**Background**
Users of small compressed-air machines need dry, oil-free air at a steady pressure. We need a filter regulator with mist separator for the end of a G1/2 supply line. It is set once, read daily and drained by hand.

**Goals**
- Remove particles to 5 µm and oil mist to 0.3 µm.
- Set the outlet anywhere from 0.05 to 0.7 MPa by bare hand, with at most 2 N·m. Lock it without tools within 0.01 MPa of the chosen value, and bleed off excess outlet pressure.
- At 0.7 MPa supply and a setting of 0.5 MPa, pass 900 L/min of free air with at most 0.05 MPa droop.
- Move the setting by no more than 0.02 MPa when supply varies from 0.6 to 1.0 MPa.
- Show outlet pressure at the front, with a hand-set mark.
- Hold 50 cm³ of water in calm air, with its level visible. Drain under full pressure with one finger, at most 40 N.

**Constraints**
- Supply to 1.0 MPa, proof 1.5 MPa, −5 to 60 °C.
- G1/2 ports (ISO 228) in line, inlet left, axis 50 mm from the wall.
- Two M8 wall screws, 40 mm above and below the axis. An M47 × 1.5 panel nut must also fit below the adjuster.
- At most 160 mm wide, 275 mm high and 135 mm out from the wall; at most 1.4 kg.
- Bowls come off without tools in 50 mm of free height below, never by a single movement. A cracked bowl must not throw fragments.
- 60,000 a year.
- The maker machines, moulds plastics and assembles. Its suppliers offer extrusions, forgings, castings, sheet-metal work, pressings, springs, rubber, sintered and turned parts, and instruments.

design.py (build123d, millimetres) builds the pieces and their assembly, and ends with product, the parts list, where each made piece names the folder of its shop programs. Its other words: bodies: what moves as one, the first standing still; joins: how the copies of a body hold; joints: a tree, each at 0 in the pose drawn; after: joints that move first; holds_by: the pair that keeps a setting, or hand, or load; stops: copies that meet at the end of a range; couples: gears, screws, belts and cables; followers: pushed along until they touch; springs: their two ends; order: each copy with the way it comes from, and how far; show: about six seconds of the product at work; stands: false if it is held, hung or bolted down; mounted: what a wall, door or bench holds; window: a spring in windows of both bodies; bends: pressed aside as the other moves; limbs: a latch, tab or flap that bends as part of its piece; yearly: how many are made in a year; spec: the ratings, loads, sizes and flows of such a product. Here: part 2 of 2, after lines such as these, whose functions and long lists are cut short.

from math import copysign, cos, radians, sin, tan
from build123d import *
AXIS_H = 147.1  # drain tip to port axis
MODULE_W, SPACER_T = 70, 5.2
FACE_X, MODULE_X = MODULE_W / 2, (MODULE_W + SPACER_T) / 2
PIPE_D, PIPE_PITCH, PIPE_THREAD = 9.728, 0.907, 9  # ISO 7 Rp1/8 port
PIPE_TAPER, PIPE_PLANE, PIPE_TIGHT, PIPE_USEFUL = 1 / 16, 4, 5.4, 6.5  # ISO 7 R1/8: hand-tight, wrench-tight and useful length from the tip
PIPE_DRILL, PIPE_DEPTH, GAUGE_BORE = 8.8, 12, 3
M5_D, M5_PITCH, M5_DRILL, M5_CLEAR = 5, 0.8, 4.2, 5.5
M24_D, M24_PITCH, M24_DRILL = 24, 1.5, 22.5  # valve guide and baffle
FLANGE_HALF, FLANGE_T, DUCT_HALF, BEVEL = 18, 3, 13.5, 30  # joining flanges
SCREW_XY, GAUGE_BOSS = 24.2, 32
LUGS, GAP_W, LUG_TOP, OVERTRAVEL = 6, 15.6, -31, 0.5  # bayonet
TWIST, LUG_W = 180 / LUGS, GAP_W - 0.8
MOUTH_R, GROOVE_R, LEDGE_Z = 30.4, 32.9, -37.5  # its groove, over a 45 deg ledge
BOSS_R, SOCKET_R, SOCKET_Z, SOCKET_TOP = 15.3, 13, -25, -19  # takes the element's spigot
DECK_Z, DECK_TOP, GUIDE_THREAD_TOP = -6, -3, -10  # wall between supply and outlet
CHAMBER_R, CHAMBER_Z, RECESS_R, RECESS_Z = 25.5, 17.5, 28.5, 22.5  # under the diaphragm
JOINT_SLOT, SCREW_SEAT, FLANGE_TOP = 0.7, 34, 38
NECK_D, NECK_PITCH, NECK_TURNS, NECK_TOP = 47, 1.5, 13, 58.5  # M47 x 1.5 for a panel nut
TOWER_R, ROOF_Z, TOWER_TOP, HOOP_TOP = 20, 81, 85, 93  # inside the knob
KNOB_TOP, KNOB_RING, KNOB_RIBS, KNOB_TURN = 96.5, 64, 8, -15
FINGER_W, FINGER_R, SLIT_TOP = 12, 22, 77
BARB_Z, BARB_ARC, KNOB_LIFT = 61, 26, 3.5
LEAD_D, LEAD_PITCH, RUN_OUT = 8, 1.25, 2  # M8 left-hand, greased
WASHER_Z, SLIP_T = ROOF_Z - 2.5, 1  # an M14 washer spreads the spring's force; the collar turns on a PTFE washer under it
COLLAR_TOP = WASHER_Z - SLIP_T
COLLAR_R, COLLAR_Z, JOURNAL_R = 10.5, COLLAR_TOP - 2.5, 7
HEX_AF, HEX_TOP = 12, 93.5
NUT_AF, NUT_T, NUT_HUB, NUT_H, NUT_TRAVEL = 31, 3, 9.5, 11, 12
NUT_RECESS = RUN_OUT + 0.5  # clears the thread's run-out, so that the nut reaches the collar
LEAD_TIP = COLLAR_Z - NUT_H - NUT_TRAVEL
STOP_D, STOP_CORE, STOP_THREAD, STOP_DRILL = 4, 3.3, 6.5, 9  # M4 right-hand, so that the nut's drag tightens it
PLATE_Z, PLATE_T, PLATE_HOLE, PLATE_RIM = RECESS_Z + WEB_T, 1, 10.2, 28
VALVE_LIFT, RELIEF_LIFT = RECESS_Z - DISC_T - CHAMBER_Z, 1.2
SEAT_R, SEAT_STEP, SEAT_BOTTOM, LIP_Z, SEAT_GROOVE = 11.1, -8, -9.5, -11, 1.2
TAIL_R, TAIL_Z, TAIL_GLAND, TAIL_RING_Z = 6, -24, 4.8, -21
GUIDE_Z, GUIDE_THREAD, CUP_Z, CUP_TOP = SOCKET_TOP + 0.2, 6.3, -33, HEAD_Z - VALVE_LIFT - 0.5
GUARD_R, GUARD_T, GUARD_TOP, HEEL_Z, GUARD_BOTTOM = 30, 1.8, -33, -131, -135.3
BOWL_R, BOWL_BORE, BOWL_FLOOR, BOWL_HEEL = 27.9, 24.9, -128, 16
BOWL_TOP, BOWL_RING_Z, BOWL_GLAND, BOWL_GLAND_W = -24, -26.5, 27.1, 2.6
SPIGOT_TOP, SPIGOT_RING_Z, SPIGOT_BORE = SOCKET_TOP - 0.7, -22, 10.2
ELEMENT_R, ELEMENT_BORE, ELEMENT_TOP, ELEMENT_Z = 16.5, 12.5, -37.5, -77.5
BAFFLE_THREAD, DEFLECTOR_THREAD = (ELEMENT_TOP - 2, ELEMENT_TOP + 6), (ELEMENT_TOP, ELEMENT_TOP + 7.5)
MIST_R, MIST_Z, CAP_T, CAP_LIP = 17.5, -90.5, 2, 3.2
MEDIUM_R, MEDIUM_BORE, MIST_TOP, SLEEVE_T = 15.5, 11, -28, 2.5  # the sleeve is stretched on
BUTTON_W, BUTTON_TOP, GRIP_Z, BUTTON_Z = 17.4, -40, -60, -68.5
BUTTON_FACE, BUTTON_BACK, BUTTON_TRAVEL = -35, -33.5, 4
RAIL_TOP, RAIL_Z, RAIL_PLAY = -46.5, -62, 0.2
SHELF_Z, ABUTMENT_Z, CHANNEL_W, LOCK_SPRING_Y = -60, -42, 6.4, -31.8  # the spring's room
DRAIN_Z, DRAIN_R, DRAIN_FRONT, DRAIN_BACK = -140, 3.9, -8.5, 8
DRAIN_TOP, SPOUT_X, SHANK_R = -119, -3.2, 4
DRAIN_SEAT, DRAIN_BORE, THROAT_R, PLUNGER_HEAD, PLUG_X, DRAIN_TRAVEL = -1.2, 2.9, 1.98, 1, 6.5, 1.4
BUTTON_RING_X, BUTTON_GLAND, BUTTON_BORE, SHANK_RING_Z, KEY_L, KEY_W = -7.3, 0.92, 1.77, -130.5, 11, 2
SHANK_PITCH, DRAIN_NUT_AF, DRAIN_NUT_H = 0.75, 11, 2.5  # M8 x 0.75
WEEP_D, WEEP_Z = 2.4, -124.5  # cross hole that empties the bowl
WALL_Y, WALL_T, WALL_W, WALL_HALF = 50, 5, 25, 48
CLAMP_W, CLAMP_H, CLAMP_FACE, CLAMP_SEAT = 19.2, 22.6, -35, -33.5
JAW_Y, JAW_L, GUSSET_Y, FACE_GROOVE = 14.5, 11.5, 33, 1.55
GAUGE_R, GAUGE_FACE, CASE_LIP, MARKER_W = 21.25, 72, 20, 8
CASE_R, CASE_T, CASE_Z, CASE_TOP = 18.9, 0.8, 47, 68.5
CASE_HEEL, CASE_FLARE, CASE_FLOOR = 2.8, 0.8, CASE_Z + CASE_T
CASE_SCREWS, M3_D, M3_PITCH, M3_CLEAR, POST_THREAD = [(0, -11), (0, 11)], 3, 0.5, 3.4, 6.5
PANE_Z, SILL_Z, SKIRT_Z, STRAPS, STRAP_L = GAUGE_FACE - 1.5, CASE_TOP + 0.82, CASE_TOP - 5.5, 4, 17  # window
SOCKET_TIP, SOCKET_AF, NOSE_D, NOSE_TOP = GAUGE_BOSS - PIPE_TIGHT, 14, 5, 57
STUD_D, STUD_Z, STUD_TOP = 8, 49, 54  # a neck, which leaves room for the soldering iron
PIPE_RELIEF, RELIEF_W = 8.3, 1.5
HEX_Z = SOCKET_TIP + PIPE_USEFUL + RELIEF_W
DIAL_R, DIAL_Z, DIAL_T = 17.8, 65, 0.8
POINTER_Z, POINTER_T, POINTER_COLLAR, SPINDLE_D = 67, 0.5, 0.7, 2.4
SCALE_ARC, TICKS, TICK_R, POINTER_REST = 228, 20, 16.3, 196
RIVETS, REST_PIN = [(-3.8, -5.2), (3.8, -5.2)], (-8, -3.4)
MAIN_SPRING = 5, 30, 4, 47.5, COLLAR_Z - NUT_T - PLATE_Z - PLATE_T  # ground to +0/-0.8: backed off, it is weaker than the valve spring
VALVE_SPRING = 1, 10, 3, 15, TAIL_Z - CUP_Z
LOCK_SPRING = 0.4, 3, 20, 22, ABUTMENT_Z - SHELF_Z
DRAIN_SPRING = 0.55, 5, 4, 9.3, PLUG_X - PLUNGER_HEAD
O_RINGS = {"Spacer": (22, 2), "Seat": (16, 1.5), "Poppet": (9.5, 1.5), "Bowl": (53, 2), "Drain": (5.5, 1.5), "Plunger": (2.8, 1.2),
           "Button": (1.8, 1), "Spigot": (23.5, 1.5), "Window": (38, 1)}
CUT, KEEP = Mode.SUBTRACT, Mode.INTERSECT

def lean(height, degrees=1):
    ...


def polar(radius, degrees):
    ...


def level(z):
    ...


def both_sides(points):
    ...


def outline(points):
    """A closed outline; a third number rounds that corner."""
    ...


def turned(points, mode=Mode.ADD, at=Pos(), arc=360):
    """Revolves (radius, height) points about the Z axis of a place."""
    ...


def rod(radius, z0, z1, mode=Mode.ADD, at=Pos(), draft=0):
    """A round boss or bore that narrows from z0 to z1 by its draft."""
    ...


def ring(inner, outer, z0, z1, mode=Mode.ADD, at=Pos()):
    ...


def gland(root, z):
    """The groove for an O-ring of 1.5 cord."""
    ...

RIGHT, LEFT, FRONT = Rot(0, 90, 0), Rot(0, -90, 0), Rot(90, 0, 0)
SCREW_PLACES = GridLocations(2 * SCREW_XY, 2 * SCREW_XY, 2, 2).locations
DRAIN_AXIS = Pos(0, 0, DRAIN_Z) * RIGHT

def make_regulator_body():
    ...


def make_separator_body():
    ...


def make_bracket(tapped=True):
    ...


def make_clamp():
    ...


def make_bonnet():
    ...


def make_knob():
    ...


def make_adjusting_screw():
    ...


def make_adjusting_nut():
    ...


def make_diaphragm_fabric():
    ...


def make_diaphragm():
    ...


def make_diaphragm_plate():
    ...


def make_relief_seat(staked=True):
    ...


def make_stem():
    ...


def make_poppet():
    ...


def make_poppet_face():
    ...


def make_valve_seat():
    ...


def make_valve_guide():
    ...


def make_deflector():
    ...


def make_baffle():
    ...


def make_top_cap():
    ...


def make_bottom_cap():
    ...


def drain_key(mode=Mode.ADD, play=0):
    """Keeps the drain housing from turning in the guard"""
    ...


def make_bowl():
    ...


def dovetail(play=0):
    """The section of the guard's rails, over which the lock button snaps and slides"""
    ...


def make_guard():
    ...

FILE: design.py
def make_lock_button():
    back = GUARD_R - 2
    with BuildPart() as button:
        with BuildSketch(Plane.XZ.offset(back)):
            add(outline(both_sides([(BUTTON_W / 2 + 0.1, BUTTON_TOP, 0.8), (BUTTON_W / 2 + 0.1, GRIP_Z - 1)])))
        extrude(amount=-BUTTON_FACE - back, taper=0.6)
        with BuildSketch(Plane.XZ.offset(back)):
            add(outline(both_sides([(10.2, GRIP_Z, 1), (10.2, BUTTON_Z + 1.8, 1), (0, BUTTON_Z - 1, 25)])))
        extrude(amount=-BUTTON_FACE + 1.2 - back, taper=0.6)  # thumb grip
        chamfer(button.edges().group_by(Axis.Y)[0], 0.5)
        with BuildSketch(level(BUTTON_TOP - 1)):
            Circle(GROOVE_R - 0.2)
            with Locations((0, -GROOVE_R)):
                Rectangle(GAP_W - 1, 10, mode=KEEP)
        extrude(amount=3.2)  # tongue in the body's gap
        rod(GUARD_R + RAIL_PLAY, BUTTON_Z - 1, LEDGE_Z, CUT)
        extrude(level(ABUTMENT_Z) * dovetail(RAIL_PLAY), 30, dir=(0, 0, -1), mode=CUT)
        with BuildSketch(level(ABUTMENT_Z)):
            with Locations((0, BUTTON_BACK + 1.4)), GridLocations(4.6, 0, 2, 1):
                Rectangle(1.2, 2.8)
        extrude(amount=SHELF_Z + BUTTON_TRAVEL - ABUTMENT_Z)  # ribs beside the spring
        with BuildSketch(Plane.YZ):
            add(outline([(BUTTON_BACK, RAIL_Z - 0.2), (BUTTON_BACK + 0.8, RAIL_Z - 0.2), (BUTTON_BACK + 0.8, RAIL_Z - 0.8), (BUTTON_BACK, RAIL_Z - 3)]))
        extrude(amount=3, both=True)  # barb under the shelf
        with BuildSketch(Plane.XZ.offset(-BUTTON_FACE)):
            add(outline(both_sides([(0.6, BUTTON_TOP - 1), (0.6, GRIP_Z + 8), (2.8, GRIP_Z + 8), (0, GRIP_Z + 2.5)])))
        extrude(amount=0.3, dir=(0, 1, 0), mode=CUT)  # arrow
    return button.part


def make_drain_housing():
    with BuildPart() as housing:
        rod(DRAIN_R, DRAIN_FRONT, DRAIN_BACK, at=DRAIN_AXIS)
        turned([(0, DRAIN_Z), (3.4, DRAIN_Z), (3.4, GUARD_BOTTOM - 1.4), (6, GUARD_BOTTOM - 1.4), (6, GUARD_BOTTOM),
                (SHANK_R, GUARD_BOTTOM), (SHANK_R, DRAIN_TOP, 0.5), (0, DRAIN_TOP)])
        rod(3, DRAIN_Z, -AXIS_H, at=Pos(SPOUT_X, 0))
        drain_key()
        rod(WEEP_D / 2, -SHANK_R, SHANK_R, CUT, Pos(Z=WEEP_Z) * FRONT)
        gland(SHANK_R - 1.1, SHANK_RING_Z)
        add(list(drain_bores().values()), mode=CUT)
    return housing.part


def drain_bores():
    hidden, step, lead_in = Mode.PRIVATE, SHANK_RING_Z - 3, SPOUT_X - 1.8
    return {"+X": turned([(0, DRAIN_BACK), (DRAIN_BORE, DRAIN_BACK), (DRAIN_BORE - 0.1, DRAIN_SEAT), (THROAT_R, DRAIN_SEAT),
                          (THROAT_R - 0.03, lead_in + 0.7), (BUTTON_BORE - lean(lead_in - DRAIN_FRONT, 0.6), lead_in), (0, lead_in)], hidden, DRAIN_AXIS),
            "-X": rod(BUTTON_BORE, DRAIN_FRONT, lead_in, hidden, DRAIN_AXIS, draft=0.6),
            "+Z": turned([(0, DRAIN_TOP), (1.6, DRAIN_TOP), (1.4, step), (1, step - 1), (0.9, DRAIN_Z), (0, DRAIN_Z)], hidden),
            "-Z": rod(1.1, -AXIS_H, DRAIN_Z, hidden, Pos(SPOUT_X, 0), draft=1)}


def make_drain_plunger():
    tip, neck, end, land = DRAIN_FRONT - 1.6, SPOUT_X - 1 - DRAIN_TRAVEL, PLUG_X - 1 - DRAIN_TRAVEL, 1.45
    with BuildPart() as plunger:
        turned([(0, tip), (land, tip, 0.5), (land, BUTTON_RING_X), (BUTTON_BORE - 0.15, BUTTON_RING_X), (BUTTON_BORE - 0.15, neck),
                (0.9, neck), (0.9, DRAIN_SEAT - 1.3),
                (THROAT_R - 0.18, DRAIN_SEAT - 0.7), (THROAT_R - 0.18, DRAIN_SEAT - 0.2), (1.4, DRAIN_SEAT - 0.2),  # lifts the O-ring off its seat
                (1.4, DRAIN_SEAT + 0.95), (2.5, DRAIN_SEAT + 0.95), (2.5, PLUNGER_HEAD), (1.4, PLUNGER_HEAD), (1.3, end), (0, end)])
        ring(BUTTON_GLAND, BUTTON_BORE, BUTTON_RING_X - 0.7, BUTTON_RING_X + 0.7, CUT)
    return plunger.part


def make_drain_plug():
    with BuildPart() as plug:
        turned([(0, PLUG_X - 1), (1.4, PLUG_X - 1), (1.5, PLUG_X), (DRAIN_BORE - 0.02, PLUG_X), (DRAIN_BORE, DRAIN_BACK),
                (DRAIN_R, DRAIN_BACK), (DRAIN_R - 0.05, DRAIN_BACK + 1, 0.4), (0, DRAIN_BACK + 1)])
    return plug.part


def pipe_d(z):
    """The major diameter of the socket's taper thread."""
    return PIPE_D + PIPE_TAPER * (z - SOCKET_TIP - PIPE_PLANE)


PIPE_END = [(PIPE_RELIEF, SOCKET_TIP), *[(pipe_d(z) - 0.05, z) for z in (SOCKET_TIP + 0.6, HEX_Z)]]  # the crests are cut back, so that the flanks seal


def make_gauge_socket():
    with BuildPart() as socket:
        with BuildSketch(level(HEX_Z)):
            RegularPolygon(SOCKET_AF / 2, 6, major_radius=False)
        extrude(amount=STUD_Z - HEX_Z)
        turned([(0, SOCKET_TIP), *[(d / 2, z) for d, z in PIPE_END], (STUD_D / 2, STUD_Z), (STUD_D / 2, STUD_TOP),
                (NOSE_D / 2, STUD_TOP), (NOSE_D / 2, NOSE_TOP), (0, NOSE_TOP)])
        ring(PIPE_RELIEF / 2, PIPE_D, HEX_Z - RELIEF_W, HEX_Z, CUT)
        rod(GAUGE_BORE / 2, SOCKET_TIP, NOSE_TOP, CUT)
    return socket.part


def make_port_plug():
    """Bought: closes the regulator's front port"""
    with BuildPart() as plug:
        turned([(0, SOCKET_TIP), *[(d / 2, z) for d, z in PIPE_END], (0, HEX_Z)])
        with BuildSketch(level(HEX_Z)):
            RegularPolygon(2.5, 6, major_radius=False)
        extrude(amount=-4, mode=CUT)
    return plug.part


CASE_HEXAGON = [polar((SOCKET_AF / 2 + 0.15) / cos(radians(30)), angle) for angle in range(0, 360, 60)]  # keys the case to the socket


def make_gauge_case():
    inner = CASE_R - CASE_T
    with BuildPart() as case:
        turned([(0, CASE_Z), (CASE_R, CASE_Z, CASE_HEEL), (CASE_R, CASE_TOP - CASE_T, CASE_FLARE), (CASE_LIP, CASE_TOP - CASE_T),
                (CASE_LIP, CASE_TOP), (inner, CASE_TOP, CASE_FLARE + CASE_T), (inner, CASE_FLOOR, CASE_HEEL - CASE_T), (0, CASE_FLOOR)])
        with BuildSketch(level(CASE_Z)):
            add(outline(CASE_HEXAGON))
            with Locations(CASE_SCREWS):
                Circle(M3_CLEAR / 2)
        extrude(amount=CASE_T, mode=CUT)
    return case.part


def make_movement():
    """Bought: Bourdon tube on its block, with the frame of its geared movement"""
    with BuildPart() as movement:
        with BuildSketch(level(STUD_TOP)):
            Circle(16)
            Circle(14, mode=CUT)
            Polygon((0, 0), (0, -30), (30, -15), align=None, mode=CUT)
            with Locations((-1, -5.5)):
                Rectangle(10, 20)
            SlotCenterPoint((0, 0), CASE_SCREWS[1], 5)
        extrude(amount=6)
        for place in CASE_SCREWS:
            rod(2.5, CASE_FLOOR, STUD_TOP, at=Pos(place))
            rod(M3_D / 2, CASE_FLOOR, CASE_FLOOR + POST_THREAD, CUT, Pos(place))
        rod(NOSE_D / 2 + 0.05, STUD_TOP, NOSE_TOP + 0.5, CUT)
        rod(4, STUD_TOP + 6, DIAL_Z)
        rod(10, DIAL_Z - 0.8, DIAL_Z)
        rod(0.5, DIAL_Z, POINTER_Z + 0.8, at=Pos(REST_PIN))
        rod(0.8, DIAL_Z - 5, DIAL_Z, CUT)
        for place in RIVETS:
            rod(0.55, DIAL_Z - 0.8, DIAL_Z, CUT, Pos(place))
    return movement.part


def make_spindle():
    with BuildPart() as spindle:
        turned([(0, DIAL_Z - 5), (0.77, DIAL_Z - 5), (0.77, POINTER_Z - 0.6), (2, POINTER_Z - 0.6), (2, POINTER_Z),
                (SPINDLE_D / 2 + 0.03, POINTER_Z), (SPINDLE_D / 2 + 0.03, POINTER_Z + 1.8, 0.5), (0, POINTER_Z + 1.8)])
    return spindle.part


def ticks():
    """Angle, inner radius and depth of each vee tick from 0.05 to 1 MPa."""
    return [(90 + SCALE_ARC * (0.5 - n / TICKS), *((TICK_R - 2, 0.22) if n % 2 else (TICK_R - 2.9, 0.4))) for n in range(1, TICKS + 1)]


DIAL_HOLES = [((0, 0), 4.4), *[(place, 1.1) for place in (*RIVETS, REST_PIN)]]


def make_dial():
    with BuildPart() as dial:
        rod(DIAL_R, DIAL_Z, DIAL_Z + DIAL_T)
        for place, diameter in DIAL_HOLES:
            rod(diameter / 2, DIAL_Z, DIAL_Z + DIAL_T, CUT, Pos(place))
        for angle, start, depth in ticks():
            with BuildSketch(Rot(Z=angle) * Pos(start, 0, DIAL_Z + DIAL_T) * Plane.YZ.location):
                RegularPolygon(depth, 4)
            extrude(amount=TICK_R - start, mode=CUT)
    return dial.part


POINTER = both_sides([(0.3, 15.8), (0.65, 3.2), (3.2, 2.3, 2.6), (3.2, -1.5, 2), (1.8, -2.8), (2.8, -7.5, 0.3)])


def make_pointer():
    with BuildPart() as pointer:
        with BuildSketch(level(POINTER_Z)):
            add(outline(POINTER))
            Circle(SPINDLE_D / 2, mode=CUT)
        extrude(amount=POINTER_T, dir=(0, 0, 1))
        ring(SPINDLE_D / 2, (SPINDLE_D + POINTER_T) / 2, POINTER_Z, POINTER_Z + POINTER_T + POINTER_COLLAR)
    return pointer.part


def window_slot():
    """Frees a springy strap of the window's skirt, which carries a barb"""
    height = SILL_Z - CASE_TOP + CASE_T
    return Pos(CASE_LIP + 14, 0, SILL_Z - height / 2) * Box(40, STRAP_L, height, mode=Mode.PRIVATE)


def make_window():
    bore, sill, barb = CASE_LIP + 0.1, CASE_LIP - 1.1, CASE_LIP - 0.45
    with BuildPart() as window:
        turned([(0, GAUGE_FACE), (GAUGE_R - 0.1, GAUGE_FACE, 1), (GAUGE_R, SKIRT_Z), (bore + 0.07, SKIRT_Z), (bore, SILL_Z),
                (sill, SILL_Z), (sill - 0.05, PANE_Z), (0, PANE_Z)])
        for place in PolarLocations(0, STRAPS):
            turned([(bore + 0.2, SKIRT_Z), (barb, CASE_TOP - CASE_T - 0.5), (barb, CASE_TOP), (bore + 0.2, CASE_TOP)],
                   at=place * Rot(Z=-6), arc=12)
            add(place * window_slot(), mode=CUT)
        add(make_marker(), mode=CUT)
    return window.part


def marker_outline():
    with BuildSketch() as sketch:
        add(outline(both_sides([(0.4, 15), (3, 18.4), (MARKER_W / 2, 18.4), (MARKER_W / 2, GAUGE_R + 1)])))
        Circle(GAUGE_R + 0.7, mode=KEEP)
    return sketch.sketch


def make_marker():
    with BuildPart() as marker:
        extrude(level(SILL_Z) * marker_outline(), PANE_Z - SILL_Z, dir=(0, 0, 1))
    return marker.part


def make_tube(inner, outer, z0, z1):
    with BuildPart() as tube:
        ring(inner, outer, z0, z1)
    return tube.part


def make_filter_sleeve():  # drawn with its free bore, which the filter tube stretches by 1 mm
    return make_tube(MIST_R - SLEEVE_T, MIST_R, MIST_Z + CAP_LIP, MIST_TOP - CAP_LIP)


def make_spring(wire, outer, coils, free, fitted):
    return make_tube(outer / 2 - wire, outer / 2, 0, fitted)


def make_o_ring(name, stretched_to=0):
    bore, cord = O_RINGS[name]
    with BuildPart() as o_ring:
        Torus((max(bore, stretched_to) + cord) / 2, cord / 2)
    return o_ring.part


def make_pan_screw(d, length, head_d, head_h):
    with BuildPart() as screw:
        turned([(0, -length), (d / 2, -length), (d / 2, 0), (head_d / 2, 0), (head_d / 2, head_h, 0.6 * head_h), (0, head_h)])
        for size in (d, d / 5), (d / 5, d):
            with BuildSketch(level(head_h)):
                Rectangle(*size)
            extrude(amount=-head_h / 2, mode=CUT)
    return screw.part


def make_clamp_screw():
    with BuildPart() as screw:
        turned([(0, -12), (M5_D / 2, -12), (M5_D / 2, 0), (4.25, 0), (4.25, 5, 0.5), (0, 5)])
        with BuildSketch(level(5)):
            RegularPolygon(2, 6, major_radius=False)
        extrude(amount=-2.75, mode=CUT)
    return screw.part


def make_drain_nut():
    with BuildPart() as nut:
        with BuildSketch():
            RegularPolygon(DRAIN_NUT_AF / 2, 6, major_radius=False)
            Circle(SHANK_R, mode=CUT)
        extrude(amount=DRAIN_NUT_H)
    return nut.part


def make_rivet():
    with BuildPart() as rivet:
        with BuildSketch(Plane.XZ):
            with BuildLine():
                TangentArc((0, 0.6), (0.875, 0), tangent=(1, 0))
                Polyline((0.875, 0), (0.5, 0), (0.5, -0.8), (0, -0.8), (0, 0.6))
            make_face()
        revolve()
        mirror(about=level(-0.8))
    return rivet.part


JOINT = Pos(0, 0, AXIS_H)
REGULATOR, SEPARATOR = MODULES = [Pos(x, 0, AXIS_H) for x in (-MODULE_X, MODULE_X)]
GAUGE = SEPARATOR * FRONT

if __name__ == "__main__":
    bonnet_screw, bowl, guard, button = make_pan_screw(M5_D, 20, 9.5, 3.7), make_bowl(), make_guard(), make_lock_button()
    housing, plunger, plug, drain_nut, rivet = make_drain_housing(), make_drain_plunger(), make_drain_plug(), make_drain_nut(), make_rivet()
    assembly = Compound(children=[
        JOINT * make_bracket(),  # Bracket
        *[JOINT * side * Pos(Z=(SPACER_T - FACE_GROOVE) / 2) * make_o_ring("Spacer") for side in (LEFT, RIGHT)],  # Spacer O-ring
        JOINT * make_clamp(),  # Clamp
        JOINT * FRONT * Pos(Z=-CLAMP_SEAT) * make_clamp_screw(),  # Clamp screw
        REGULATOR * make_regulator_body(),  # Regulator body
        REGULATOR * FRONT * make_port_plug(),  # Port plug
        SEPARATOR * make_separator_body(),  # Separator body
        REGULATOR * make_valve_seat(),  # Valve seat
        REGULATOR * Pos(Z=DECK_Z - SEAT_GROOVE / 2) * make_o_ring("Seat"),  # Seat O-ring
        REGULATOR * make_poppet(),  # Poppet
        REGULATOR * make_poppet_face(),  # Poppet face
        REGULATOR * make_stem(),  # Stem
        REGULATOR * Pos(Z=TAIL_RING_Z) * make_o_ring("Poppet"),  # Poppet O-ring
        REGULATOR * Pos(Z=CUP_Z) * make_spring(*VALVE_SPRING),  # Valve spring
        REGULATOR * make_valve_guide(),  # Valve guide
        REGULATOR * make_relief_seat(),  # Relief seat
        REGULATOR * make_diaphragm(),  # Diaphragm
        REGULATOR * make_diaphragm_fabric(),  # Diaphragm fabric
        REGULATOR * make_diaphragm_plate(),  # Diaphragm plate
        REGULATOR * Pos(Z=PLATE_Z + PLATE_T) * make_spring(*MAIN_SPRING),  # Main spring
        REGULATOR * make_adjusting_nut(),  # Adjusting nut
        REGULATOR * Rot(Z=KNOB_TURN) * make_adjusting_screw(),  # Adjusting screw
        REGULATOR * Pos(Z=LEAD_TIP - 0.8) * make_tube(2.15, 4.5, 0, 0.8),  # Stop washer
        REGULATOR * Pos(Z=LEAD_TIP - 0.8) * Rot(X=180) * make_pan_screw(STOP_D, 6, 8, 3.1),  # Stop screw
        REGULATOR * Pos(Z=COLLAR_TOP) * make_tube(JOURNAL_R + 0.25, COLLAR_R, 0, SLIP_T),  # Slip washer
        REGULATOR * Pos(Z=WASHER_Z) * make_tube(7.5, 14, 0, ROOF_Z - WASHER_Z),  # Thrust washer
        REGULATOR * make_bonnet(),  # Bonnet
        *[REGULATOR * place * Pos(Z=SCREW_SEAT) * bonnet_screw for place in SCREW_PLACES],  # Bonnet screw
        REGULATOR * Rot(Z=KNOB_TURN) * make_knob(),  # Knob
        *[module * guard for module in MODULES],  # Guard
        *[module * bowl for module in MODULES],  # Bowl
        *[module * Pos(Z=BOWL_RING_Z) * make_o_ring("Bowl", 2 * BOWL_GLAND) for module in MODULES],  # Bowl O-ring
        *[module * button for module in MODULES],  # Lock button
        *[module * Pos(0, LOCK_SPRING_Y, SHELF_Z) * make_spring(*LOCK_SPRING) for module in MODULES],  # Lock spring
        *[module * housing for module in MODULES],  # Drain housing
        *[module * Pos(Z=SHANK_RING_Z) * make_o_ring("Drain") for module in MODULES],  # Drain O-ring
        *[module * Pos(Z=BOWL_FLOOR) * drain_nut for module in MODULES],  # Drain nut
        *[module * DRAIN_AXIS * plunger for module in MODULES],  # Drain plunger
        *[module * DRAIN_AXIS * Pos(Z=DRAIN_SEAT + 0.47) * make_o_ring("Plunger") for module in MODULES],  # Plunger O-ring
        *[module * DRAIN_AXIS * Pos(Z=BUTTON_RING_X) * make_o_ring("Button") for module in MODULES],  # Button O-ring
        *[module * DRAIN_AXIS * Pos(Z=PLUNGER_HEAD) * make_spring(*DRAIN_SPRING) for module in MODULES],  # Drain spring
        *[module * DRAIN_AXIS * plug for module in MODULES],  # Drain plug
        *[module * Pos(Z=SPIGOT_RING_Z) * make_o_ring("Spigot") for module in MODULES],  # Spigot O-ring
        REGULATOR * make_deflector(),  # Deflector
        REGULATOR * make_tube(ELEMENT_BORE, ELEMENT_R, ELEMENT_Z, ELEMENT_TOP),  # Filter element
        REGULATOR * make_baffle(),  # Baffle
        SEPARATOR * make_top_cap(),  # Top cap
        SEPARATOR * make_tube(MEDIUM_BORE, MEDIUM_R, MIST_Z, MIST_TOP),  # Mist filter
        SEPARATOR * make_filter_sleeve(),  # Filter sleeve
        SEPARATOR * make_bottom_cap(),  # Bottom cap
        GAUGE * make_gauge_socket(),  # Gauge socket
        GAUGE * make_gauge_case(),  # Gauge case
        *[GAUGE * Pos(*place, CASE_Z) * Rot(X=180) * make_pan_screw(M3_D, 6, 5.6, 2.4) for place in CASE_SCREWS],  # Case screw
        GAUGE * make_movement(),  # Movement
        GAUGE * make_spindle(),  # Movement spindle
        GAUGE * make_dial(),  # Dial
        *[GAUGE * Pos(*place, DIAL_Z + DIAL_T) * rivet for place in RIVETS],  # Dial rivet
        GAUGE * Rot(Z=POINTER_REST - 90) * make_pointer(),  # Pointer
        GAUGE * make_window(),  # Window
        GAUGE * make_marker(),  # Marker
        GAUGE * Pos(Z=(CASE_TOP + SILL_Z) / 2) * make_o_ring("Window"),  # Window O-ring
    ])


def at(place, x=0, y=0, z=0):
    return list((place * Pos(x, y, z)).position)


def thread(male, d, pitch, z0, z1, place=Pos()):
    return {"male": male, "d": d, "pitch": pitch, "from": at(place, z=z0), "to": at(place, z=z1)}


def made(name, material, finish, **more):
    return {name: {"folder": name.lower().replace(" ", "_"), "material": material, "finish": finish, **more}}


def put(copies, way=None, travel=0, **more):
    return {"put": copies.split(", "), **({"from": way, "travel": travel} if way else {}), **more}


UP, DOWN, AHEAD, BEHIND, TO_LEFT, TO_RIGHT = [0, 0, 1], [0, 0, -1], [0, -1, 0], [0, 1, 0], [-1, 0, 0], [1, 0, 0]
ACETAL, A380, STAINLESS = "acetal (POM)", "aluminium A380", "stainless steel 304"
PAINT, WHITE, GREY, SLATE = "#cdd0ca paint", "#d0d2cc plastic", "#a9adab plastic", "#8b989b plastic"
MOVEMENT = "Bourdon tube with geared gauge movement, 40 mm, 0 to 1 MPa"
BOWLS, FINGERS = list(enumerate(MODULES, 1)), {"front finger": -1, "rear finger": 1}
ELEMENTS = {1: ["Deflector-1", "Filter element-1", "Baffle-1"], 2: ["Top cap-1", "Mist filter-1", "Filter sleeve-1", "Bottom cap-1"]}
FULL_TURN, FULL_SCALE = 360 * NUT_TRAVEL / LEAD_PITCH, POINTER_REST - 90 + SCALE_ARC / 2
HALF_SCALE_TURN = 2145  # sets 0.5 MPa


def bowl_steps(n, module):
    return [
        {"group": f"plunger {n}", "steps": [put(f"Drain plunger-{n}"), put(f"Plunger O-ring-{n}", TO_LEFT, 12), put(f"Button O-ring-{n}", TO_LEFT, 6)]},
        {"group": f"drain {n}", "steps": [put(f"Drain housing-{n}"), put(f"@plunger {n}", TO_RIGHT, 22), put(f"Drain spring-{n}", TO_RIGHT, 12),
                                          put(f"Drain plug-{n}", TO_RIGHT, 8), put(f"Drain O-ring-{n}", UP, 15)]},
        {"group": f"bowl {n}", "steps": [put(f"Guard-{n}"), put(f"Bowl-{n}", UP, 105), put(f"@drain {n}", DOWN, 20),
                                         put(f"Drain nut-{n}", UP, 115), put(f"Bowl O-ring-{n}", UP, 12),
                                         put(f"@element {n}", UP, 80)]},
        put(f"@bowl {n}", DOWN, 30, turn={"at": at(module), "axis": UP, "angle": -TWIST}),
        put(f"Lock spring-{n}", AHEAD, 10),
        put(f"Lock button-{n}", path=[[0, -0.4, -0.2], [0, -0.6, -BUTTON_TRAVEL], [0, -10, 0]],
            turn={"at": at(module, 0, BUTTON_FACE, BUTTON_TOP), "axis": TO_RIGHT, "angle": -6})]


product = {
    "name": "Filter regulator with mist separator",
    "yearly": 60000,
    "pieces": {
        **made("Regulator body", A380, PAINT, threads=[thread(False, M24_D, M24_PITCH, SOCKET_TOP, GUIDE_THREAD_TOP),
                                                       thread(False, PIPE_D, PIPE_PITCH, GAUGE_BOSS, GAUGE_BOSS - PIPE_THREAD, FRONT)]),
        **made("Separator body", A380, PAINT, threads=[thread(False, PIPE_D, PIPE_PITCH, GAUGE_BOSS, GAUGE_BOSS - PIPE_THREAD, FRONT)]),
        **made("Bracket", A380, "#62656b paint"),
        **made("Clamp", A380, "nickel"),
        **made("Bonnet", ACETAL, WHITE),
        **made("Knob", ACETAL, GREY),
        # The thread of screw and nut is left-hand, which only "couples" says
        **made("Adjusting screw", "cold-heading steel C10C", "zinc steel", threads=[thread(True, LEAD_D, LEAD_PITCH, LEAD_TIP, COLLAR_Z - RUN_OUT)]),
        **made("Adjusting nut", "sintered steel", "blackened steel", threads=[thread(False, LEAD_D, LEAD_PITCH, COLLAR_Z - NUT_H, COLLAR_Z - NUT_RECESS)]),
        **made("Main spring", "spring steel", "zinc steel"),
        **made("Diaphragm", "rubber NBR", "black rubber"),
        **made("Diaphragm fabric", "fabric", "#d8d4c8 plastic"),  # woven polyester, 25 N/mm
        **made("Diaphragm plate", "steel DC01", "zinc steel"),
        **made("Relief seat", ACETAL, WHITE, set=True),
        **made("Stem", STAINLESS, "stainless steel"),
        **made("Poppet", "stainless steel 303", "stainless steel"),
        **made("Poppet face", "rubber HNBR", "black rubber"),
        **made("Valve seat", ACETAL, WHITE),
        **made("Valve spring", STAINLESS, "stainless steel"),
        **made("Valve guide", ACETAL, WHITE, threads=[thread(True, M24_D, M24_PITCH, GUIDE_Z, GUIDE_Z + GUIDE_THREAD)]),
        **made("Deflector", ACETAL, WHITE, threads=[thread(False, M24_D, M24_PITCH, *DEFLECTOR_THREAD)]),
        **made("Baffle", "PBT-GF30", SLATE, threads=[thread(True, M24_D, M24_PITCH, *BAFFLE_THREAD)]),
        **made("Top cap", "PBT-GF30", SLATE),
        **made("Bottom cap", "PBT-GF30", SLATE),
        **made("Filter sleeve", "foam", "#e6e3d3 plastic"),
        **made("Bowl", "PC", "clear"),
        **made("Guard", "PC", "clear"),
        **made("Lock button", ACETAL, GREY),
        **made("Lock spring", STAINLESS, "stainless steel"),
        **made("Drain housing", ACETAL, GREY, threads=[thread(True, 2 * SHANK_R, SHANK_PITCH, DRAIN_TOP, BOWL_FLOOR - 0.8)]),
        **made("Drain plunger", ACETAL, "#d9772b plastic"),
        **made("Drain plug", ACETAL, GREY),
        **made("Drain spring", STAINLESS, "stainless steel"),
        **made("Gauge socket", "brass C360", "brass", threads=[thread(True, PIPE_D, PIPE_PITCH, SOCKET_TIP, HEX_Z - RELIEF_W)]),
        **made("Gauge case", "steel DC01", "#8a9099 paint"),
        **made("Dial", "aluminium 5052-H32", "white paint"),
        **made("Pointer", "aluminium 5052-H32", "black paint"),
        **made("Window", "PC", "clear"),
        **made("Marker", "PC", "#3f9b4b plastic"),
        "Movement": {"bought": MOVEMENT, "material": "brass", "finish": "brass", "grams": 18,
                     "threads": [thread(False, M3_D, M3_PITCH, CASE_FLOOR, CASE_FLOOR + POST_THREAD, Pos(place)) for place in CASE_SCREWS]},
        "Movement spindle": {"bought": MOVEMENT, "material": "brass", "finish": "nickel", "grams": 0.3},
        "Filter element": {"bought": "porous non-woven filter element 5 um, 33 x 25 x 40", "material": "PP", "finish": "white plastic", "grams": 5},
        "Mist filter": {"bought": "porous glass-fibre filter tube 0.3 um on a perforated core, 31 x 22 x 62.5", "material": "glass fibre",
                        "finish": "white plastic", "grams": 12},
        "Clamp screw": {"bought": "ISO4762 M5x12", "finish": "zinc steel"},
        "Dial rivet": {"bought": "RIVET 1x1.6", "material": "brass", "finish": "brass"},
        "Drain nut": {"bought": "panel nut M8x0.75, 11 across flats, 2.5 thick", "material": "stainless steel", "finish": "stainless steel", "grams": 1,
                      "threads": [thread(False, 2 * SHANK_R, SHANK_PITCH, 0, DRAIN_NUT_H)]},
        "Slip washer": {"bought": "carbon-filled PTFE thrust washer 14.5 x 21 x 1", "material": "PTFE", "finish": "black plastic", "grams": 0.4},
        "Port plug": {"bought": "hexagon socket pipe plug R1/8, 8 long", "material": "brass", "finish": "brass", "grams": 4,
                      "threads": [thread(True, PIPE_D, PIPE_PITCH, SOCKET_TIP, HEX_Z)]},
        **{name: {"bought": size} for name, size in {
            "Bonnet screw": "ISO7045 M5x20", "Stop screw": "ISO7045 M4x6", "Stop washer": "ISO7089 M4", "Thrust washer": "ISO7089 M14",
            "Case screw": "ISO7045 M3x6"}.items()},
        **{f"{name} O-ring": {"bought": f"ORING {bore}x{cord}", "material": "rubber NBR"} for name, (bore, cord) in O_RINGS.items()},
        "Window O-ring": {"bought": "ORING {}x{}".format(*O_RINGS["Window"]), "material": "silicone", "finish": "#8a9099 plastic"}},
    "bodies": {
        "frame": ["Bracket-1"],
        "screw": ["Adjusting screw-1", "Stop washer-1", "Stop screw-1"],
        "knob": ["Knob-1"],
        "nut": ["Adjusting nut-1"],
        "diaphragm": ["Relief seat-1", "Diaphragm plate-1"],
        "poppet": ["Poppet-1", "Poppet face-1", "Stem-1", "Poppet O-ring-1"],
        "pointer": ["Movement spindle-1", "Pointer-1"],
        "window": ["Window-1", "Marker-1", "Window O-ring-1"],
        **{f"bowl {n}": [f"{name}-{n}" for name in ("Guard", "Bowl", "Bowl O-ring", "Lock spring", "Drain housing", "Drain O-ring", "Drain nut",
                                                    "Drain spring", "Drain plug", "Spigot O-ring")] + ELEMENTS[n] for n, _ in BOWLS},
        **{f"button {n}": [f"Lock button-{n}"] for n, _ in BOWLS},
        **{f"plunger {n}": [f"Drain plunger-{n}", f"Plunger O-ring-{n}", f"Button O-ring-{n}"] for n, _ in BOWLS}},
    # Not listed: the knob snaps over the bonnet's stop bead, and the taper threads of gauge and plug are wound with PTFE tape
    "joins": [["Stem-1", "Poppet-1", "press"], ["Poppet face-1", "Poppet-1", "overmould"], ["Relief seat-1", "Diaphragm plate-1", "stake"],
              ["Deflector-1", "Bowl-1", "snap"], ["Top cap-1", "Bowl-2", "snap"], ["Mist filter-1", "Top cap-1", "glue"],
              ["Mist filter-1", "Bottom cap-1", "glue"], ["Movement-1", "Gauge socket-1", "solder"],
              ["Pointer-1", "Movement spindle-1", "press"], ["Marker-1", "Window-1", "weld"],
              ["Window-1", "Gauge case-1", "snap"], ["Diaphragm-1", "Diaphragm fabric-1", "overmould"],
              *[[f"Lock button-{n}", f"Guard-{n}", "snap"] for n, _ in BOWLS],
              *[[f"Drain plug-{n}", f"Drain housing-{n}", "weld"] for n, _ in BOWLS]],

    "joints": [
        {"name": "adjust", "type": "hinge", "on": "frame", "moves": "screw", "at": at(REGULATOR, z=ROOF_Z + 2), "axis": DOWN,
         "range": [0, FULL_TURN], "after": {"pull": KNOB_LIFT}, "holds_by": ["Knob-1", "Bonnet-1"]},
        {"name": "pull", "type": "slide", "on": "screw", "moves": "knob", "at": at(REGULATOR, z=HEX_TOP - 2), "axis": UP,
         "range": [0, KNOB_LIFT], "holds_by": ["Knob-1", "Bonnet-1"]},
        {"name": "nut", "type": "slide", "on": "frame", "moves": "nut", "at": at(REGULATOR, z=COLLAR_Z), "axis": UP, "range": [-NUT_TRAVEL, 0]},
        # Spring and outlet pressure move it at every setting
        {"name": "diaphragm", "type": "slide", "on": "frame", "moves": "diaphragm", "at": at(REGULATOR, z=RECESS_Z), "axis": UP,
         "range": [-VALVE_LIFT, RELIEF_LIFT], "after": {"adjust": HALF_SCALE_TURN}, "holds_by": "load"},
        # It follows the diaphragm, whose stop ends its stroke 0.5 above the guide
        {"name": "poppet", "type": "slide", "on": "frame", "moves": "poppet", "at": at(REGULATOR, z=TAIL_RING_Z), "axis": UP, "range": [-VALVE_LIFT, 0]},
        {"name": "pointer", "type": "hinge", "on": "frame", "moves": "pointer", "at": at(GAUGE, z=DIAL_Z - 2), "axis": BEHIND,
         "range": [0, FULL_SCALE], "holds_by": "load"},
        {"name": "marker", "type": "hinge", "on": "frame", "moves": "window", "at": at(GAUGE, z=CASE_TOP), "axis": BEHIND,
         "holds_by": ["Window O-ring-1", "Gauge case-1"]},
        *[joint for n, module in BOWLS for joint in (
            # At 30 deg the lugs meet the gaps and the bowl comes out downward; only the order has that move
            {"name": f"twist {n}", "type": "hinge", "on": "frame", "moves": f"bowl {n}", "at": at(module, z=LEDGE_Z), "axis": UP,
             "after": {f"lock {n}": -BUTTON_TRAVEL}, "holds_by": [f"Lock button-{n}", ("Regulator body-1", "Separator body-1")[n - 1]]},
            {"name": f"lock {n}", "type": "slide", "on": f"bowl {n}", "moves": f"button {n}", "at": at(module, 0, LOCK_SPRING_Y, RAIL_TOP),
             "axis": UP, "range": [-BUTTON_TRAVEL, 0]},
            {"name": f"drain {n}", "type": "slide", "on": f"bowl {n}", "moves": f"plunger {n}", "at": at(module, DRAIN_FRONT, 0, DRAIN_Z),
             "axis": TO_RIGHT, "range": [0, DRAIN_TRAVEL]})]],
    "stops": [
        {"joint": "pull", "at": 0, "between": ["Knob-1", "Bonnet-1"]},
        {"joint": "pull", "at": KNOB_LIFT, "between": ["front finger", "Bonnet-1"]},
        {"joint": "nut", "at": 0, "between": ["Adjusting nut-1", "Adjusting screw-1"]},
        {"joint": "nut", "at": -NUT_TRAVEL, "between": ["Adjusting nut-1", "Stop washer-1"]},
        {"joint": "diaphragm", "at": -VALVE_LIFT, "between": ["Relief seat-1", "Regulator body-1"]},
        {"joint": "diaphragm", "at": RELIEF_LIFT, "between": ["Diaphragm plate-1", "Bonnet-1"]},
        {"joint": "pointer", "at": 0, "between": ["Pointer-1", "Movement-1"]},
        *[{"joint": f"lock {n}", "at": -BUTTON_TRAVEL, "between": [f"Lock button-{n}", f"Guard-{n}"]} for n, _ in BOWLS],
        *[{"joint": f"drain {n}", "at": DRAIN_TRAVEL, "between": [f"Drain plunger-{n}", f"Drain plug-{n}"]} for n, _ in BOWLS]],
    "couples": [{"follows": "nut", "drive": "adjust", "ratio": -LEAD_PITCH / 360, "left": True, "between": ["Adjusting nut-1", "Adjusting screw-1"]}],
    "limbs": [{"name": name, "of": "Knob-1", "box": [[-FINGER_W / 2, side * FINGER_R - 3, NECK_TOP - 1], [FINGER_W / 2, side * FINGER_R + 3, SLIT_TOP - 0.1]],
               "at": at(REGULATOR * Rot(Z=KNOB_TURN), 0, side * FINGER_R, SLIT_TOP), "axis": at(Rot(Z=KNOB_TURN), side), "range": [0, 3]}
              for name, side in FINGERS.items()],
    "followers": [{"joint": "poppet", "between": ["Stem-1", "Relief seat-1"], "toward": 1},
                  *[{"joint": name, "between": [name, "Bonnet-1"], "toward": -1} for name in FINGERS]],
    "bends": [[ply, disc] for ply in ("Diaphragm-1", "Diaphragm fabric-1") for disc in ("Diaphragm plate-1", "Relief seat-1")],
    "springs": [
        {"copy": "Main spring-1", "from": ["diaphragm", at(REGULATOR, z=PLATE_Z + PLATE_T)], "to": ["nut", at(REGULATOR, z=COLLAR_Z - NUT_T)]},
        {"copy": "Valve spring-1", "from": ["frame", at(REGULATOR, z=CUP_Z)], "to": ["poppet", at(REGULATOR, z=TAIL_Z)]},
        *[spring for n, module in BOWLS for spring in (
            {"copy": f"Lock spring-{n}", "from": [f"bowl {n}", at(module, 0, LOCK_SPRING_Y, SHELF_Z)],
             "to": [f"button {n}", at(module, 0, LOCK_SPRING_Y, ABUTMENT_Z)]},
            {"copy": f"Drain spring-{n}", "from": [f"plunger {n}", at(module, PLUNGER_HEAD, 0, DRAIN_Z)],
             "to": [f"bowl {n}", at(module, PLUG_X, 0, DRAIN_Z)]})]],
    "order": [
        {"group": "seat", "steps": [put("Valve seat-1"), put("Seat O-ring-1", UP, 6)]},
        # Face and diaphragm are cured onto poppet and fabric in their moulds, not pushed on
        {"group": "poppet", "steps": [put("Poppet-1"), put("Poppet face-1", UP, 5), put("Stem-1", UP, 10), put("Poppet O-ring-1", DOWN, 6)]},
        {"group": "web", "steps": [put("Diaphragm fabric-1"), put("Diaphragm-1", DOWN, 6)]},
        {"group": "diaphragm", "steps": [put("Relief seat-1"), put("@web", UP, 8), put("Diaphragm plate-1", UP, 8)]},
        {"group": "screw", "steps": [put("Adjusting screw-1"), put("Adjusting nut-1", DOWN, 25), put("Stop washer-1", DOWN, 5), put("Stop screw-1", DOWN, 10)]},
        # The gauge is soldered, leak-tested and calibrated in the open; its case goes on last, from behind
        {"group": "gauge", "steps": [put("Gauge socket-1"), put("Movement-1, Movement spindle-1", AHEAD, 20), put("Dial-1", AHEAD, 10),
                                     put("Dial rivet-1, Dial rivet-2", AHEAD, 10), put("Pointer-1", AHEAD, 6),
                                     put("Gauge case-1", BEHIND, 45), put("Case screw-1, Case screw-2", BEHIND, 30)]},
        {"group": "window", "steps": [put("Window-1"), put("Marker-1", UP, 10), put("Window O-ring-1", BEHIND, 8)]},
        {"group": "element 1", "steps": [put("Baffle-1"), put("Filter element-1", UP, 50), put("Deflector-1", UP, 10), put("Spigot O-ring-1", UP, 6)]},
        {"group": "element 2", "steps": [put("Bottom cap-1"), put("Mist filter-1", UP, 6), put("Filter sleeve-1", UP, 65), put("Top cap-1", UP, 6),
                                         put("Spigot O-ring-2", UP, 6)]},
        put("Regulator body-1"), put("Port plug-1", AHEAD, 12), put("@seat", DOWN, 40), put("@poppet", DOWN, 65), put("Valve spring-1", DOWN, 20), put("Valve guide-1", DOWN, 35),
        put("@diaphragm", UP, 10), put("Main spring-1", UP, 10), put("@screw", UP, 30), put("Slip washer-1", UP, 20), put("Thrust washer-1", UP, 20),
        put("Bonnet-1", UP, 75), put("Bonnet screw-1, Bonnet screw-2, Bonnet screw-3, Bonnet screw-4", UP, 25), put("Knob-1", UP, 40),
        {"group": "bracket", "steps": [put("Bracket-1"), put("Spacer O-ring-1", TO_LEFT, 15), put("Spacer O-ring-2", TO_RIGHT, 15)]},
        put("@bracket", path=[[*polar(4.6, 90 - BEVEL), 0], [20, 0, 0]]),
        put("Separator body-1", path=[[*polar(4.6, BEVEL - 90), 0], [20, 0, 0]]),
        put("Clamp-1", AHEAD, 25), put("Clamp screw-1", AHEAD, 15), put("@gauge", AHEAD, 12), put("@window", AHEAD, 8),
        *[step for n, module in BOWLS for step in bowl_steps(n, module)]],
    "show": [{"move": {"pull": KNOB_LIFT}, "seconds": 0.6},
             {"move": {"adjust": HALF_SCALE_TURN, "diaphragm": -1, "pointer": POINTER_REST - 90}, "seconds": 3},
             {"move": {"pull": 0, "diaphragm": 0}, "seconds": 0.6},
             {"move": {"drain 1": DRAIN_TRAVEL, "drain 2": DRAIN_TRAVEL}, "seconds": 0.9},
             {"move": {"drain 1": 0, "drain 2": 0}, "seconds": 0.9}],
    "stands": False,
    "mounted": ["Bracket-1"],
    "spec": {
        "size": [2 * MODULE_W + SPACER_T, GAUGE_FACE + WALL_Y, AXIS_H + KNOB_TOP], "grams": 1270,
        "mates": [["Regulator body-1", "G1/2 port", at(REGULATOR, -FACE_X), TO_LEFT], ["Separator body-1", "G1/2 port", at(SEPARATOR, FACE_X), TO_RIGHT]],
        "work": [{"drive": "adjust", "by": "hand", "out": "nut", "travel": NUT_TRAVEL, "newtons": 1040}],
        "loads": [{"in": copy, "bar": 10} for copy in ("Regulator body-1", "Separator body-1", "Bowl-1", "Bowl-2")],
        "flows": [{"of": "air", "bar": 10, "in": at(REGULATOR, 3 - FACE_X), "out": at(SEPARATOR, FACE_X - 3),
                   "open": {"adjust": HALF_SCALE_TURN, "diaphragm": -VALVE_LIFT}, "shut": {"diaphragm": 0}},
                  *[{"of": "water", "bar": 10, "in": at(module, z=DRAIN_TOP - 2), "out": at(module, SPOUT_X, 0, 1 - AXIS_H),
                     "open": {f"drain {n}": DRAIN_TRAVEL}, "shut": {f"drain {n}": 0}} for n, module in BOWLS]]},
}
